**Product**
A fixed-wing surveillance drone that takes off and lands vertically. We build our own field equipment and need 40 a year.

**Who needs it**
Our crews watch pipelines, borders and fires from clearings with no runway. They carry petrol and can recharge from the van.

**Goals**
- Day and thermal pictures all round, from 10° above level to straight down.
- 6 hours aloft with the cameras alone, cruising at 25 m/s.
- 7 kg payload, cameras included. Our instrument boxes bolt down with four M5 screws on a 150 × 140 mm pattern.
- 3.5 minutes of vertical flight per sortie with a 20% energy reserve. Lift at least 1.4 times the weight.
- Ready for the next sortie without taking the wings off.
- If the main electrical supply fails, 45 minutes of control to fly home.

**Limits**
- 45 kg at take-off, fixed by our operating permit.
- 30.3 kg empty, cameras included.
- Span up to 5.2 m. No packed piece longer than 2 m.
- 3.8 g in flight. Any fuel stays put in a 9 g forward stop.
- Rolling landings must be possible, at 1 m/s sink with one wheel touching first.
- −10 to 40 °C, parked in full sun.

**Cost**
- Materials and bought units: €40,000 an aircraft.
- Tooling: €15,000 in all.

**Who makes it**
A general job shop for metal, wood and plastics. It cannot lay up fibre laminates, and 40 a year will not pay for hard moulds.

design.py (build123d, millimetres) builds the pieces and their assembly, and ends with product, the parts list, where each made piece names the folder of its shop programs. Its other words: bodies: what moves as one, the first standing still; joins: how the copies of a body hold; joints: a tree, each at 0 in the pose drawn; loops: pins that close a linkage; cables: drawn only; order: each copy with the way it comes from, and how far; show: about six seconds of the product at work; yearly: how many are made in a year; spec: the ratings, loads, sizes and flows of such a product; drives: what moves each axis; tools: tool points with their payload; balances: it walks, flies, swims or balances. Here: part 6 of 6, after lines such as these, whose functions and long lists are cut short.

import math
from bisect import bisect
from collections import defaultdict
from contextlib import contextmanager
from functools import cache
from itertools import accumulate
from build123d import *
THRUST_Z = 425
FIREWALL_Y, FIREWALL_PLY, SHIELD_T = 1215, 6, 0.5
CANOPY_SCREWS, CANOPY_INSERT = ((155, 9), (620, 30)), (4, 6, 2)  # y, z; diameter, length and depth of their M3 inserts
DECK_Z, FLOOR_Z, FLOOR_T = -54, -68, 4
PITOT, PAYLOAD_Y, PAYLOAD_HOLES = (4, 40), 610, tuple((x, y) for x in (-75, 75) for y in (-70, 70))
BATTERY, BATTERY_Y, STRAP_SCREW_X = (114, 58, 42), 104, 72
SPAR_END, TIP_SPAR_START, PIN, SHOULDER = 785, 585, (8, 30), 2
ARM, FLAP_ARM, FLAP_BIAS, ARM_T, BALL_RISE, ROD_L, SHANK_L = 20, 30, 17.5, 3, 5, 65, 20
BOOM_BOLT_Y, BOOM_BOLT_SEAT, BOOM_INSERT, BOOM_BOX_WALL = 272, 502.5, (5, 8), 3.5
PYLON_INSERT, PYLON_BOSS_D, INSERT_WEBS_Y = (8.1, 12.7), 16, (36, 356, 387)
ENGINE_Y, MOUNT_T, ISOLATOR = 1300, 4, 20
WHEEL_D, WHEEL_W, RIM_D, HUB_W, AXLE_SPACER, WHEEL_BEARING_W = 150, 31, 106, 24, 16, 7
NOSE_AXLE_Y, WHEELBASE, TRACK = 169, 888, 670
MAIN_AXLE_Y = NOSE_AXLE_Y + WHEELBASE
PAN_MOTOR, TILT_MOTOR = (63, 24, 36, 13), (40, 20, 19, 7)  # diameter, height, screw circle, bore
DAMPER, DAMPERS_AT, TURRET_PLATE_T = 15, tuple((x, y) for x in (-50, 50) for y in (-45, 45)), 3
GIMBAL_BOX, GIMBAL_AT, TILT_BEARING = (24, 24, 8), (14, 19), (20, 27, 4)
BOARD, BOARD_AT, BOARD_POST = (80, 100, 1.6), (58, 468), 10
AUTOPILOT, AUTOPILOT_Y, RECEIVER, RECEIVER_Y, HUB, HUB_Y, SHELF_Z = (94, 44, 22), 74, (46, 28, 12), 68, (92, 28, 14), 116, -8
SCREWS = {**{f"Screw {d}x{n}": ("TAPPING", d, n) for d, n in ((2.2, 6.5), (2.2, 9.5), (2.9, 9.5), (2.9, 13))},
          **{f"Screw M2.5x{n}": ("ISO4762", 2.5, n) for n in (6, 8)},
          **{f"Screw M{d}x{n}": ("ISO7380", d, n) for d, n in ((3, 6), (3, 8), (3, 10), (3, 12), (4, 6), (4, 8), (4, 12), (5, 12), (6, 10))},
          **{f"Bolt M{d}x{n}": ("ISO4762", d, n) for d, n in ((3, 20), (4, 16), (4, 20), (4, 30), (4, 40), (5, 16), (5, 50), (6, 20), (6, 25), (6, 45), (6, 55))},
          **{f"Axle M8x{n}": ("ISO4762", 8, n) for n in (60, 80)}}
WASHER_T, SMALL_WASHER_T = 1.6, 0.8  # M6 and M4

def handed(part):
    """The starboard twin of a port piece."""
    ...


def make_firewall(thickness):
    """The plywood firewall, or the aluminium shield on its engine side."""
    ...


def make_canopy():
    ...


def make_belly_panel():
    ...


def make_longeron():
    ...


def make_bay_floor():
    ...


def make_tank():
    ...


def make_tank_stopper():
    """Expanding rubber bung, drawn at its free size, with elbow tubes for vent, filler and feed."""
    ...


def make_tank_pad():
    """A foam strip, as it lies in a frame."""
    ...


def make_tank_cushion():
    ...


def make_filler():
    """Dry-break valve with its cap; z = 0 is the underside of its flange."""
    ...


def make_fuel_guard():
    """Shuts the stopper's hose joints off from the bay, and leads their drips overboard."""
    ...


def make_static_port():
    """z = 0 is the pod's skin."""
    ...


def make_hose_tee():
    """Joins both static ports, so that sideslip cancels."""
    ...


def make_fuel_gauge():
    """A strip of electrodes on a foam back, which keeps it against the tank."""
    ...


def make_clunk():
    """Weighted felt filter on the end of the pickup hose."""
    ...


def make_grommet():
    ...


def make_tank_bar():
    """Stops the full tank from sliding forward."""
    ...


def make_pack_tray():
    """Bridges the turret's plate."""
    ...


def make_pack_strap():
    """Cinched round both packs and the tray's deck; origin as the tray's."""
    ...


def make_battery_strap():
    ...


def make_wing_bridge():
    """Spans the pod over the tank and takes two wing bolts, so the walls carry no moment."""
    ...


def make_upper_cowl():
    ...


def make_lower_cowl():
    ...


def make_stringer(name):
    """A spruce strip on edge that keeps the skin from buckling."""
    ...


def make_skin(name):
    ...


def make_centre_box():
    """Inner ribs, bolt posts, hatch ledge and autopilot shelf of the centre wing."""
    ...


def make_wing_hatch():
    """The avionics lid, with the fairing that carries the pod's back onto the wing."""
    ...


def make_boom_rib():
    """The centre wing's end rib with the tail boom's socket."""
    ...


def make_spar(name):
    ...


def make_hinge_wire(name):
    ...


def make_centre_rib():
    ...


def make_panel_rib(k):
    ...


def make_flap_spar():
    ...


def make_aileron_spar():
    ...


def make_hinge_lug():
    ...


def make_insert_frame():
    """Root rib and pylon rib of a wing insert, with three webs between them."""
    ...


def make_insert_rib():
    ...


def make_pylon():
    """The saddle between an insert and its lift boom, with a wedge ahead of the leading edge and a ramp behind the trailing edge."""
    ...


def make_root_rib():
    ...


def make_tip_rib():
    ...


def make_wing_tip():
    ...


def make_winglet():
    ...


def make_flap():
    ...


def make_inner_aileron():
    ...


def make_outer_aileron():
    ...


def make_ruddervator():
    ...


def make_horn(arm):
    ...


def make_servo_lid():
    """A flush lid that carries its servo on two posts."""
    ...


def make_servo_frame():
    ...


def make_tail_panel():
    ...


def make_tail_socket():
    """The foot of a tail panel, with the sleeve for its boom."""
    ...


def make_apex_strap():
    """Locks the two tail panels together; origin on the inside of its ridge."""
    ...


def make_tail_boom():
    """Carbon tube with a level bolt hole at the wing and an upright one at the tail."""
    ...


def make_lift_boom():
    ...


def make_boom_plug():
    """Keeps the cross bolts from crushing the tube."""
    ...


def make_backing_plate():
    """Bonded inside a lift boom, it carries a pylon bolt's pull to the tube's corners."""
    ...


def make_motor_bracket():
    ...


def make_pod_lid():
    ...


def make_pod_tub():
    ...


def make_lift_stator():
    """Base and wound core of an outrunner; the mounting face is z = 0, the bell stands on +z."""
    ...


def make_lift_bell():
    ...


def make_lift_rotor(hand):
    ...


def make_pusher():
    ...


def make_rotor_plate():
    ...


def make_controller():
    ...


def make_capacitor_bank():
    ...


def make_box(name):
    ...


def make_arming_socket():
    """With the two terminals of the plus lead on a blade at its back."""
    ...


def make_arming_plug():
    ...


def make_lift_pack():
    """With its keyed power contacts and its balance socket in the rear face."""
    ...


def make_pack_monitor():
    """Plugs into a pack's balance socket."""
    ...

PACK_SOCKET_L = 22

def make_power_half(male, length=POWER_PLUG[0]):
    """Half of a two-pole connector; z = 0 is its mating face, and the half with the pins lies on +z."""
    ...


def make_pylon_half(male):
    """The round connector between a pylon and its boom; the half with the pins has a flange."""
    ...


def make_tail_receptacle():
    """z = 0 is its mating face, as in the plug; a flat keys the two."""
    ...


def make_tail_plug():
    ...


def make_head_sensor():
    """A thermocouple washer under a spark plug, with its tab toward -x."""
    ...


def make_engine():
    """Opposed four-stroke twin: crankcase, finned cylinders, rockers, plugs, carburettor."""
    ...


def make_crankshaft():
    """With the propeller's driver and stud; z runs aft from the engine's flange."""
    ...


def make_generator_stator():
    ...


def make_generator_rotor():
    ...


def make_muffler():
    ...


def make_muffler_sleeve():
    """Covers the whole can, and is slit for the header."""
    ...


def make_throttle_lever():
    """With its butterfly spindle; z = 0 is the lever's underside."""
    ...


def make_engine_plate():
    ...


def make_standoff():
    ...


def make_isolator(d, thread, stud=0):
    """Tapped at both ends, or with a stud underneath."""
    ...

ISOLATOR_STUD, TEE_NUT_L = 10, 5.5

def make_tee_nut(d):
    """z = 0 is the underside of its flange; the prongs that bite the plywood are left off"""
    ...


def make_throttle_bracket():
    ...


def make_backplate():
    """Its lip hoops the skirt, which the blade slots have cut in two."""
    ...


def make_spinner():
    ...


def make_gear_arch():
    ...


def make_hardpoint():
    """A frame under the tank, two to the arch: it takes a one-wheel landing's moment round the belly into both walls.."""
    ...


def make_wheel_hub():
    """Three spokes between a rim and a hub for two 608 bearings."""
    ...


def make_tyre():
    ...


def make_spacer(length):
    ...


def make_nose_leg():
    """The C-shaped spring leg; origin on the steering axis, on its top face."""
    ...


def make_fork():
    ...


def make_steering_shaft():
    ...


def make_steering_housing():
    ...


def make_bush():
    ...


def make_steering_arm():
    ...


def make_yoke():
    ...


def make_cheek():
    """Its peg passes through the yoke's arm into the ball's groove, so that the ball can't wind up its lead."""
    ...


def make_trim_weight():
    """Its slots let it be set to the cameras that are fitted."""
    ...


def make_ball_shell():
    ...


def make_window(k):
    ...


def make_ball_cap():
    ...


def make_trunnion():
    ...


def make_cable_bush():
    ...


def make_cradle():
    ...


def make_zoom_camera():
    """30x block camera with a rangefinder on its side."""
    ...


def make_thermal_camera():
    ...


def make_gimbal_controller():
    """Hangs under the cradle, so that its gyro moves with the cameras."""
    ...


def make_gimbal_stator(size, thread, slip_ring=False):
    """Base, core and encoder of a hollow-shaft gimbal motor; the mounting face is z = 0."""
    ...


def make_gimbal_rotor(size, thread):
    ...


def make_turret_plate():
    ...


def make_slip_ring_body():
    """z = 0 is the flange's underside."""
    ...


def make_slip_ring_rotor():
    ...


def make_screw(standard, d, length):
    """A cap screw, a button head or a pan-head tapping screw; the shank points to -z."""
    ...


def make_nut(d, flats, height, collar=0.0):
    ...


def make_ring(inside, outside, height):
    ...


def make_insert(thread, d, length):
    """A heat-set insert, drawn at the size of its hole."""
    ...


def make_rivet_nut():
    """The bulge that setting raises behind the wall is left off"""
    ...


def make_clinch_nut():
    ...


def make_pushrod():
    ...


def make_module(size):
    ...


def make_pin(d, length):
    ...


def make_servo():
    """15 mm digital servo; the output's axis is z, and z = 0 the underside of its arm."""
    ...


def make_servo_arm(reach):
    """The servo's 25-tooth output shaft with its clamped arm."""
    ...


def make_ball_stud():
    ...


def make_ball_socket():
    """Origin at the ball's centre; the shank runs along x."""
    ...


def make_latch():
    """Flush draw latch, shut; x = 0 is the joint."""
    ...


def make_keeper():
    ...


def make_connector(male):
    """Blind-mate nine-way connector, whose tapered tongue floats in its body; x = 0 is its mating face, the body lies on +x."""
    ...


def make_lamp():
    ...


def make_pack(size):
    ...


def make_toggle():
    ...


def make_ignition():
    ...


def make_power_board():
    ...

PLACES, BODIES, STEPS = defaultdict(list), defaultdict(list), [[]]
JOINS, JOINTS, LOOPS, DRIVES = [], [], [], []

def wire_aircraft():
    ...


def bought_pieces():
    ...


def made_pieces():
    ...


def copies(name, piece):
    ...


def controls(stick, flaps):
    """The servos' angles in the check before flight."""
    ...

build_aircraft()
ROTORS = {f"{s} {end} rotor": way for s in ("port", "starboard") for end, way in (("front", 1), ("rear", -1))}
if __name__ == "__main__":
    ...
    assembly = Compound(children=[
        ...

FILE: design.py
        *copies("Firewall", make_firewall(FIREWALL_PLY)),  # Firewall
        *copies("Firewall shield", make_firewall(SHIELD_T)),  # Firewall shield
        *copies("Canopy", make_canopy()),  # Canopy
        *copies("Belly panel", make_belly_panel()),  # Belly panel
        *copies("Longeron", make_longeron()),  # Longeron
        *copies("Bay floor", make_bay_floor()),  # Bay floor
        *copies("Fuel tank", make_tank()),  # Fuel tank
        *copies("Tank bar", make_tank_bar()),  # Tank bar
        *copies("Battery strap", make_battery_strap()),  # Battery strap
        *copies("Wing bridge", make_wing_bridge()),  # Wing bridge
        *copies("Upper cowl", make_upper_cowl()),  # Upper cowl
        *copies("Lower cowl", make_lower_cowl()),  # Lower cowl
        *copies("Centre box", make_centre_box()),  # Centre box
        *copies("Wing hatch", make_wing_hatch()),  # Wing hatch
        *copies("Centre upper skin", make_skin("centre upper")),  # Centre upper skin
        *copies("Centre lower skin", make_skin("centre lower")),  # Centre lower skin
        *copies("Centre rib", make_centre_rib()),  # Centre rib
        *copies("Flap spar", make_flap_spar()),  # Flap spar
        *copies("Aileron spar", make_aileron_spar()),  # Aileron spar
        *copies("Hinge lug", make_hinge_lug()),  # Hinge lug
        *copies("Pylon", make_pylon()),  # Pylon
        *copies("Servo frame", make_servo_frame()),  # Servo frame
        *copies("Flap horn", make_horn(FLAP_ARM)),  # Flap horn
        *copies("Control horn", make_horn(ARM)),  # Control horn
        *copies("Flap wire", make_hinge_wire("flap")),  # Flap wire
        *copies("Aileron wire", make_hinge_wire("aileron")),  # Aileron wire
        *copies("Ruddervator wire", make_hinge_wire("ruddervator")),  # Ruddervator wire
        *copies("Apex strap", make_apex_strap()),  # Apex strap
        *copies("Lift boom", make_lift_boom()),  # Lift boom
        *copies("Boom plug", make_boom_plug()),  # Boom plug
        *copies("Backing plate", make_backing_plate()),  # Backing plate
        *copies("Motor bracket", make_motor_bracket()),  # Motor bracket
        *copies("Pod lid", make_pod_lid()),  # Pod lid
        *copies("Pod tub", make_pod_tub()),  # Pod tub
        *copies("Rotor plate", make_rotor_plate()),  # Rotor plate
        *copies("Engine plate", make_engine_plate()),  # Engine plate
        *copies("Engine standoff", make_standoff()),  # Engine standoff
        *copies("Throttle bracket", make_throttle_bracket()),  # Throttle bracket
        *copies("Spinner backplate", make_backplate()),  # Spinner backplate
        *copies("Spinner", make_spinner()),  # Spinner
        *copies("Gear arch", make_gear_arch()),  # Gear arch
        *copies("Gear hardpoint", make_hardpoint()),  # Gear hardpoint
        *copies("Axle spacer", make_spacer(AXLE_SPACER)),  # Axle spacer
        *copies("Bearing spacer", make_spacer(HUB_W - 2 * WHEEL_BEARING_W)),  # Bearing spacer
        *copies("Nose leg", make_nose_leg()),  # Nose leg
        *copies("Nose fork", make_fork()),  # Nose fork
        *copies("Steering shaft", make_steering_shaft()),  # Steering shaft
        *copies("Steering housing", make_steering_housing()),  # Steering housing
        *copies("Steering arm", make_steering_arm()),  # Steering arm
        *copies("Turret yoke", make_yoke()),  # Turret yoke
        *copies("Turret cheek", make_cheek()),  # Turret cheek
        *copies("Ball shell", make_ball_shell()),  # Ball shell
        *copies("Ball cap", make_ball_cap()),  # Ball cap
        *copies("Trunnion", make_trunnion()),  # Trunnion
        *copies("Camera cradle", make_cradle()),  # Camera cradle
        *copies("Trim weight", make_trim_weight()),  # Trim weight
        *copies("Turret plate", make_turret_plate()),  # Turret plate
        *copies("Power board", make_power_board()),  # Power board
        *copies("Centre spar", make_spar("Centre spar")),  # Centre spar
        *copies("Insert socket", make_spar("Insert socket")),  # Insert socket
        *copies("Wing joiner", make_spar("Wing joiner")),  # Wing joiner
        *copies("Panel spar", make_spar("Panel spar")),  # Panel spar
        *copies("Tip spar", make_spar("Tip spar")),  # Tip spar
        *copies("Panel rib A", make_panel_rib(0)),  # Panel rib A
        *copies("Panel rib B", make_panel_rib(1)),  # Panel rib B
        *copies("Panel rib C", make_panel_rib(2)),  # Panel rib C
        *copies("Panel rib D", make_panel_rib(3)),  # Panel rib D
        *copies("Pack tray", make_pack_tray()),  # Pack tray
        *copies("Fuel guard", make_fuel_guard()),  # Fuel guard
        *copies("Centre stringer", make_stringer("Centre stringer")),  # Centre stringer
        *copies("Centre lower stringer", make_stringer("Centre lower stringer")),  # Centre lower stringer
        *copies("Short stringer", make_stringer("Short stringer")),  # Short stringer
        *copies("Insert stringer", make_stringer("Insert stringer")),  # Insert stringer
        *copies("Insert lower stringer", make_stringer("Insert lower stringer")),  # Insert lower stringer
        *copies("Panel stringer A", make_stringer("Panel stringer A")),  # Panel stringer A
        *copies("Panel stringer B", make_stringer("Panel stringer B")),  # Panel stringer B
        *copies("Panel stringer C", make_stringer("Panel stringer C")),  # Panel stringer C
        *copies("Panel stringer D", make_stringer("Panel stringer D")),  # Panel stringer D
        *copies("Panel stringer E", make_stringer("Panel stringer E")),  # Panel stringer E
        *copies("Panel stringer F", make_stringer("Panel stringer F")),  # Panel stringer F
        *copies("Panel stringer G", make_stringer("Panel stringer G")),  # Panel stringer G
        *copies("Panel stringer H", make_stringer("Panel stringer H")),  # Panel stringer H
        *copies("Panel stringer J", make_stringer("Panel stringer J")),  # Panel stringer J
        *copies("Panel stringer K", make_stringer("Panel stringer K")),  # Panel stringer K
        *copies("Panel stringer L", make_stringer("Panel stringer L")),  # Panel stringer L
        *copies("Panel stringer M", make_stringer("Panel stringer M")),  # Panel stringer M
        *copies("Panel stringer N", make_stringer("Panel stringer N")),  # Panel stringer N
        *copies("Panel stringer P", make_stringer("Panel stringer P")),  # Panel stringer P
        *copies("Panel stringer Q", make_stringer("Panel stringer Q")),  # Panel stringer Q
        *copies("Panel stringer R", make_stringer("Panel stringer R")),  # Panel stringer R
        *copies("Port boom rib", make_boom_rib()),  # Port boom rib
        *copies("Starboard boom rib", handed(make_boom_rib())),  # Starboard boom rib
        *copies("Port insert frame", make_insert_frame()),  # Port insert frame
        *copies("Starboard insert frame", handed(make_insert_frame())),  # Starboard insert frame
        *copies("Port insert rib", make_insert_rib()),  # Port insert rib
        *copies("Starboard insert rib", handed(make_insert_rib())),  # Starboard insert rib
        *copies("Port insert upper skin", make_skin("insert upper")),  # Port insert upper skin
        *copies("Starboard insert upper skin", handed(make_skin("insert upper"))),  # Starboard insert upper skin
        *copies("Port insert lower skin", make_skin("insert lower")),  # Port insert lower skin
        *copies("Starboard insert lower skin", handed(make_skin("insert lower"))),  # Starboard insert lower skin
        *copies("Port panel upper skin", make_skin("panel upper")),  # Port panel upper skin
        *copies("Starboard panel upper skin", handed(make_skin("panel upper"))),  # Starboard panel upper skin
        *copies("Port panel lower skin", make_skin("panel lower")),  # Port panel lower skin
        *copies("Starboard panel lower skin", handed(make_skin("panel lower"))),  # Starboard panel lower skin
        *copies("Port root rib", make_root_rib()),  # Port root rib
        *copies("Starboard root rib", handed(make_root_rib())),  # Starboard root rib
        *copies("Port tip rib", make_tip_rib()),  # Port tip rib
        *copies("Starboard tip rib", handed(make_tip_rib())),  # Starboard tip rib
        *copies("Port wing tip", make_wing_tip()),  # Port wing tip
        *copies("Starboard wing tip", handed(make_wing_tip())),  # Starboard wing tip
        *copies("Port winglet", make_winglet()),  # Port winglet
        *copies("Starboard winglet", handed(make_winglet())),  # Starboard winglet
        *copies("Port flap", make_flap()),  # Port flap
        *copies("Starboard flap", handed(make_flap())),  # Starboard flap
        *copies("Port inner aileron", make_inner_aileron()),  # Port inner aileron
        *copies("Starboard inner aileron", handed(make_inner_aileron())),  # Starboard inner aileron
        *copies("Port outer aileron", make_outer_aileron()),  # Port outer aileron
        *copies("Starboard outer aileron", handed(make_outer_aileron())),  # Starboard outer aileron
        *copies("Port ruddervator", make_ruddervator()),  # Port ruddervator
        *copies("Starboard ruddervator", handed(make_ruddervator())),  # Starboard ruddervator
        *copies("Port servo lid", make_servo_lid()),  # Port servo lid
        *copies("Starboard servo lid", handed(make_servo_lid())),  # Starboard servo lid
        *copies("Port tail panel", make_tail_panel()),  # Port tail panel
        *copies("Starboard tail panel", handed(make_tail_panel())),  # Starboard tail panel
        *copies("Port tail socket", make_tail_socket()),  # Port tail socket
        *copies("Starboard tail socket", handed(make_tail_socket())),  # Starboard tail socket
        *copies("Lift stator", make_lift_stator()),  # Lift stator
        *copies("Lift bell", make_lift_bell()),  # Lift bell
        *copies("Anticlockwise rotor", make_lift_rotor(1)),  # Anticlockwise rotor
        *copies("Clockwise rotor", make_lift_rotor(-1)),  # Clockwise rotor
        *copies("Motor controller", make_controller()),  # Motor controller
        *copies("Lift battery", make_lift_pack()),  # Lift battery
        *copies("Pack socket", make_power_half(True, PACK_SOCKET_L)),  # Pack socket
        *copies("Pack strap", make_pack_strap()),  # Pack strap
        *copies("Power plug", make_power_half(True)),  # Power plug
        *copies("Power socket", make_power_half(False)),  # Power socket
        *copies("Pylon plug", make_pylon_half(True)),  # Pylon plug
        *copies("Pylon socket", make_pylon_half(False)),  # Pylon socket
        *copies("Tail boom", make_tail_boom()),  # Tail boom
        *copies("Arming socket", make_arming_socket()),  # Arming socket
        *copies("Arming plug", make_arming_plug()),  # Arming plug
        *copies("Muffler sleeve", make_muffler_sleeve()),  # Muffler sleeve
        *copies("Fuel clunk", make_clunk()),  # Fuel clunk
        *copies("Grommet", make_grommet()),  # Grommet
        *copies("Pitot tube", make_ring(2, *PITOT)),  # Pitot tube
        *copies("Tail plug", make_tail_plug()),  # Tail plug
        *copies("Tail receptacle", make_tail_receptacle()),  # Tail receptacle
        *copies("Engine", make_engine()),  # Engine
        *copies("Crankshaft", make_crankshaft()),  # Crankshaft
        *copies("Generator stator", make_generator_stator()),  # Generator stator
        *copies("Generator rotor", make_generator_rotor()),  # Generator rotor
        *copies("Muffler", make_muffler()),  # Muffler
        *copies("Throttle lever", make_throttle_lever()),  # Throttle lever
        *copies("Pusher propeller", make_pusher()),  # Pusher propeller
        *copies("Ignition unit", make_ignition()),  # Ignition unit
        *copies("Ignition switch", make_toggle()),  # Ignition switch
        *copies("Master switch", make_toggle()),  # Master switch
        *copies("Fuel filler", make_filler()),  # Fuel filler
        *copies("Filler nut", make_nut(12, 18, 6)),  # Filler nut
        *copies("Tank pad", make_tank_pad()),  # Tank pad
        *copies("Tank cushion", make_tank_cushion()),  # Tank cushion
        *copies("Tee nut M3", make_tee_nut(3)),  # Tee nut M3
        *copies("Tee nut M6", make_tee_nut(6)),  # Tee nut M6
        *copies("Rivet nut", make_rivet_nut()),  # Rivet nut
        *copies("Clinch nut", make_clinch_nut()),  # Clinch nut
        *copies("Capacitor bank", make_capacitor_bank()),  # Capacitor bank
        *copies("Pack monitor", make_pack_monitor()),  # Pack monitor
        *copies("Head sensor", make_head_sensor()),  # Head sensor
        *copies("Fuel gauge", make_fuel_gauge()),  # Fuel gauge
        *copies("Static port", make_static_port()),  # Static port
        *copies("Hose tee", make_hose_tee()),  # Hose tee
        *copies("Tank stopper", make_tank_stopper()),  # Tank stopper
        *copies("Engine isolator", make_isolator(ISOLATOR, 6, ISOLATOR_STUD)),  # Engine isolator

        *copies("Turret damper", make_isolator(DAMPER, 4)),  # Turret damper
        *copies("Servo", make_servo()),  # Servo
        *copies("Servo arm", make_servo_arm(ARM)),  # Servo arm
        *copies("Flap servo", make_servo()),  # Flap servo
        *copies("Flap servo arm", make_servo_arm(FLAP_ARM)),  # Flap servo arm
        *copies("Ball stud", make_ball_stud()),  # Ball stud
        *copies("Ball socket", make_ball_socket()),  # Ball socket
        *copies("Pushrod", make_pushrod()),  # Pushrod
        *copies("Wing latch", make_latch()),  # Wing latch
        *copies("Latch keeper", make_keeper()),  # Latch keeper
        *copies("Wing plug", make_connector(True)),  # Wing plug
        *copies("Wing socket", make_connector(False)),  # Wing socket
        *copies("Wing pin", make_pin(*PIN)),  # Wing pin
        *copies("Arm pin", make_pin(3, 20)),  # Arm pin
        *copies("Threaded insert", make_insert(6, *PYLON_INSERT)),  # Threaded insert
        *copies("Insert M3", make_insert(3, *CANOPY_INSERT[:2])),  # Insert M3
        *copies("Insert M4", make_insert(4, *BOOM_INSERT)),  # Insert M4
        *copies("Port lamp", make_lamp()),  # Port lamp
        *copies("Starboard lamp", make_lamp()),  # Starboard lamp
        *copies("Wheel hub", make_wheel_hub()),  # Wheel hub
        *copies("Tyre", make_tyre()),  # Tyre
        *copies("Wheel bearing inner ring", make_ring(8, 12.5, 7)),  # Wheel bearing inner ring
        *copies("Wheel bearing outer ring", make_ring(13.1, 22, 7)),  # Wheel bearing outer ring
        *copies("Tilt bearing inner ring", make_ring(TILT_BEARING[0], 22.8, TILT_BEARING[2])),  # Tilt bearing inner ring
        *copies("Tilt bearing outer ring", make_ring(23.4, *TILT_BEARING[1:])),  # Tilt bearing outer ring
        *copies("Steering bush", make_bush()),  # Steering bush
        *copies("Pan stator", make_gimbal_stator(PAN_MOTOR, 3, True)),  # Pan stator
        *copies("Pan rotor", make_gimbal_rotor(PAN_MOTOR, 3)),  # Pan rotor
        *copies("Tilt stator", make_gimbal_stator(TILT_MOTOR, 2.5)),  # Tilt stator
        *copies("Tilt rotor", make_gimbal_rotor(TILT_MOTOR, 2.5)),  # Tilt rotor
        *copies("Cable bush", make_cable_bush()),  # Cable bush
        *copies("Slip ring", make_slip_ring_body()),  # Slip ring
        *copies("Slip ring rotor", make_slip_ring_rotor()),  # Slip ring rotor
        *copies("Zoom camera", make_zoom_camera()),  # Zoom camera
        *copies("Thermal camera", make_thermal_camera()),  # Thermal camera
        *copies("Gimbal controller", make_gimbal_controller()),  # Gimbal controller
        *copies("Zoom window", make_window(0)),  # Zoom window
        *copies("Rangefinder window", make_window(1)),  # Rangefinder window
        *copies("Thermal window", make_window(2)),  # Thermal window
        *copies("Video radio", make_box("Video radio")),  # Video radio
        *copies("Telemetry radio", make_box("Telemetry radio")),  # Telemetry radio
        *copies("Generator regulator", make_box("Generator regulator")),  # Generator regulator
        *copies("Servo regulator", make_box("Servo regulator")),  # Servo regulator
        *copies("Autopilot", make_module(AUTOPILOT)),  # Autopilot
        *copies("Servo hub", make_module(HUB)),  # Servo hub
        *copies("Satellite receiver", make_module(RECEIVER)),  # Satellite receiver
        *copies("Buffer battery", make_pack(BATTERY)),  # Buffer battery
        *copies("Board post", make_nut(3, 5.5, BOARD_POST)),  # Board post
        *copies("Lock nut M3", make_nut(3, 5.5, 2.4, 1.6)),  # Lock nut M3
        *copies("Washer M4", make_ring(4.3, 9, SMALL_WASHER_T)),  # Washer M4
        *copies("Lock nut M4", make_nut(4, 7, 3.2, 1.8)),  # Lock nut M4
        *copies("Lock nut M5", make_nut(5, 8, 4.7, 1.5)),  # Lock nut M5
        *copies("Lock nut M8", make_nut(8, 13, 6.8, 2.4)),  # Lock nut M8
        *copies("Jam nut", make_nut(3, 5.5, 2.4)),  # Jam nut
        *copies("Switch nut", make_nut(6, 10, 3)),  # Switch nut
        *copies("Lock nut M10", make_nut(10, 16, 8.4, 3)),  # Lock nut M10
        *copies("Washer M6", make_ring(6.4, 12, WASHER_T)),  # Washer M6
        *copies("Washer M10", make_ring(10.5, 20, 2)),  # Washer M10
        *copies("Screw 2.2x6.5", make_screw(*SCREWS["Screw 2.2x6.5"])),  # Screw 2.2x6.5
        *copies("Screw 2.2x9.5", make_screw(*SCREWS["Screw 2.2x9.5"])),  # Screw 2.2x9.5
        *copies("Screw 2.9x9.5", make_screw(*SCREWS["Screw 2.9x9.5"])),  # Screw 2.9x9.5
        *copies("Screw 2.9x13", make_screw(*SCREWS["Screw 2.9x13"])),  # Screw 2.9x13
        *copies("Screw M2.5x6", make_screw(*SCREWS["Screw M2.5x6"])),  # Screw M2.5x6
        *copies("Screw M2.5x8", make_screw(*SCREWS["Screw M2.5x8"])),  # Screw M2.5x8
        *copies("Screw M3x6", make_screw(*SCREWS["Screw M3x6"])),  # Screw M3x6
        *copies("Screw M3x8", make_screw(*SCREWS["Screw M3x8"])),  # Screw M3x8
        *copies("Screw M3x10", make_screw(*SCREWS["Screw M3x10"])),  # Screw M3x10
        *copies("Screw M3x12", make_screw(*SCREWS["Screw M3x12"])),  # Screw M3x12
        *copies("Screw M4x6", make_screw(*SCREWS["Screw M4x6"])),  # Screw M4x6
        *copies("Screw M4x8", make_screw(*SCREWS["Screw M4x8"])),  # Screw M4x8
        *copies("Screw M4x12", make_screw(*SCREWS["Screw M4x12"])),  # Screw M4x12
        *copies("Screw M5x12", make_screw(*SCREWS["Screw M5x12"])),  # Screw M5x12
        *copies("Screw M6x10", make_screw(*SCREWS["Screw M6x10"])),  # Screw M6x10
        *copies("Bolt M3x20", make_screw(*SCREWS["Bolt M3x20"])),  # Bolt M3x20
        *copies("Bolt M4x16", make_screw(*SCREWS["Bolt M4x16"])),  # Bolt M4x16
        *copies("Bolt M4x20", make_screw(*SCREWS["Bolt M4x20"])),  # Bolt M4x20
        *copies("Bolt M4x30", make_screw(*SCREWS["Bolt M4x30"])),  # Bolt M4x30
        *copies("Bolt M4x40", make_screw(*SCREWS["Bolt M4x40"])),  # Bolt M4x40
        *copies("Bolt M5x16", make_screw(*SCREWS["Bolt M5x16"])),  # Bolt M5x16
        *copies("Bolt M5x50", make_screw(*SCREWS["Bolt M5x50"])),  # Bolt M5x50
        *copies("Bolt M6x20", make_screw(*SCREWS["Bolt M6x20"])),  # Bolt M6x20
        *copies("Bolt M6x25", make_screw(*SCREWS["Bolt M6x25"])),  # Bolt M6x25
        *copies("Bolt M6x45", make_screw(*SCREWS["Bolt M6x45"])),  # Bolt M6x45
        *copies("Bolt M6x55", make_screw(*SCREWS["Bolt M6x55"])),  # Bolt M6x55
        *copies("Axle M8x60", make_screw(*SCREWS["Axle M8x60"])),  # Axle M8x60
        *copies("Axle M8x80", make_screw(*SCREWS["Axle M8x80"])),  # Axle M8x80
    ])

product = {
    "name": "Surveillance drone",
    "yearly": 40,
    "pieces": {**made_pieces(), **bought_pieces()},
    "bodies": dict(BODIES),
    "joins": JOINS,
    "joints": JOINTS,
    "loops": LOOPS,
    "drives": DRIVES,
    # The rated 7 kg includes the turret. With the turret alone the aircraft balances at 25% of its mean chord, with no ballast;
    # the other 5.7 kg, bolted to the four holes at the back of the bay floor, bring it to about 16%.
    "tools": [{"on": "Bay floor-1", "at": [0, PAYLOAD_Y, THRUST_Z + FLOOR_Z], "payload_kg": 7}],
    "balances": True,
    # Rails. Lift, one a side: 12S 8 Ah pack in the bay with a 200 A fuse, 44.4 V, 95 A in hover and 210 A peak, through its arming plug under the centre wing (the stop)
    # and the keyed plugs of the wing joint and the pylon to two 100 A controllers, each with a capacitor bank beside it, and their motors; the controllers' CAN leads
    # come from the servo hub by the same joints. A rotor gives 175 N at 4900 rpm and 81 A on a part-used pack, and 215 N at the controller's 100 A.
    # Sensors, all to the autopilot: each pack's monitor gives cell voltages, current and temperature, and nothing cuts a pack off in flight; each controller gives
    # speed, current and temperature; the ignition unit gives engine speed and both head temperatures; the fuel gauge, the pitot and the static ports have a line each.
    # Starter: 6S buffer battery, 25 V 20 A, through a 30 A fuse of its own; the generator charges the same way, 6 A. The autopilot commands the start,
    # and only the switched ignition supply enables it.
    # Main: buffer battery and generator, 25 V 10 A, through a 20 A fuse and the transistor that the master switch works.
    # Servos: servo regulator, 7.4 V 20 A, to the servo hub, which takes the autopilot's commands and has an output fused at 5 A for each of the ten servos.
    # Payload: servo regulator, 12 V 5 A, to both radios, the lamps and, by the slip ring, the turret's motors, encoders, zoom camera and gimbal controller;
    # the controller is commanded over the video radio's lead and gives the thermal camera its 5 V.
    # Avionics: power board, 5 V 3 A, to the autopilot and the satellite receiver.
    # Ignition: power board, 25 V 1 A, through the ignition switch and the autopilot's cut-out, both in the plus lead; stopping the engine leaves the rest powered.
    "cables": wire_aircraft(),
    "order": STEPS[0],
    "show": [{"move": controls(1, 0), "seconds": 0.7}, {"move": controls(-1, 1), "seconds": 0.9}, {"move": controls(0, 0), "seconds": 0.6},
             {"move": {**{name: 1440 * way for name, way in ROTORS.items()}, "turret tilt": 80}, "seconds": 1.5, "steady": True},
             {"move": {**{name: 2880 * way for name, way in ROTORS.items()}, "pusher": 1440, "throttle servo": 35, "turret pan": 180, "turret tilt": 40},
              "seconds": 1.5, "steady": True},
             {"move": {"pusher": 2880, "throttle servo": 0, "turret pan": 360, "turret tilt": 0}, "seconds": 1.5, "steady": True}],
    "spec": {"size": [4700, 2545, 905],
             "grams": 30300,
             "hot": {"Engine-1": 180, "Muffler-1": 350, "Muffler-2": 350},  # estimates; only the cylinder heads of the engine reach this
             "loads": [{"on": "Bay floor-1", "newtons": 260, "way": [0, 0, -1]},  # the payload at 3.8 g
                       {"on": "Pack tray-1", "newtons": 160, "way": [0, 0, -1]},  # both lift packs at 3.8 g
                       {"on": "Tank bar-1", "newtons": 850, "way": [0, -1, 0]},  # the full tank at 9 g forward
                       {"on": "Motor bracket-1", "newtons": 215, "way": [0, 0, 1]},  # a rotor's full thrust
                       {"on": "Gear arch-1", "newtons": 620, "way": [0, 0, 1], "at": [TRACK / 2 - HUB_W / 2 - AXLE_SPACER, MAIN_AXLE_Y, WHEEL_D / 2]},  # landing on one wheel at 1 m/s
                       {"on": "Nose fork-1", "newtons": 290, "way": [0, 0.5, 0.87], "at": [0, NOSE_AXLE_Y, WHEEL_D / 2]}]},  # the nose wheel over a bump
}
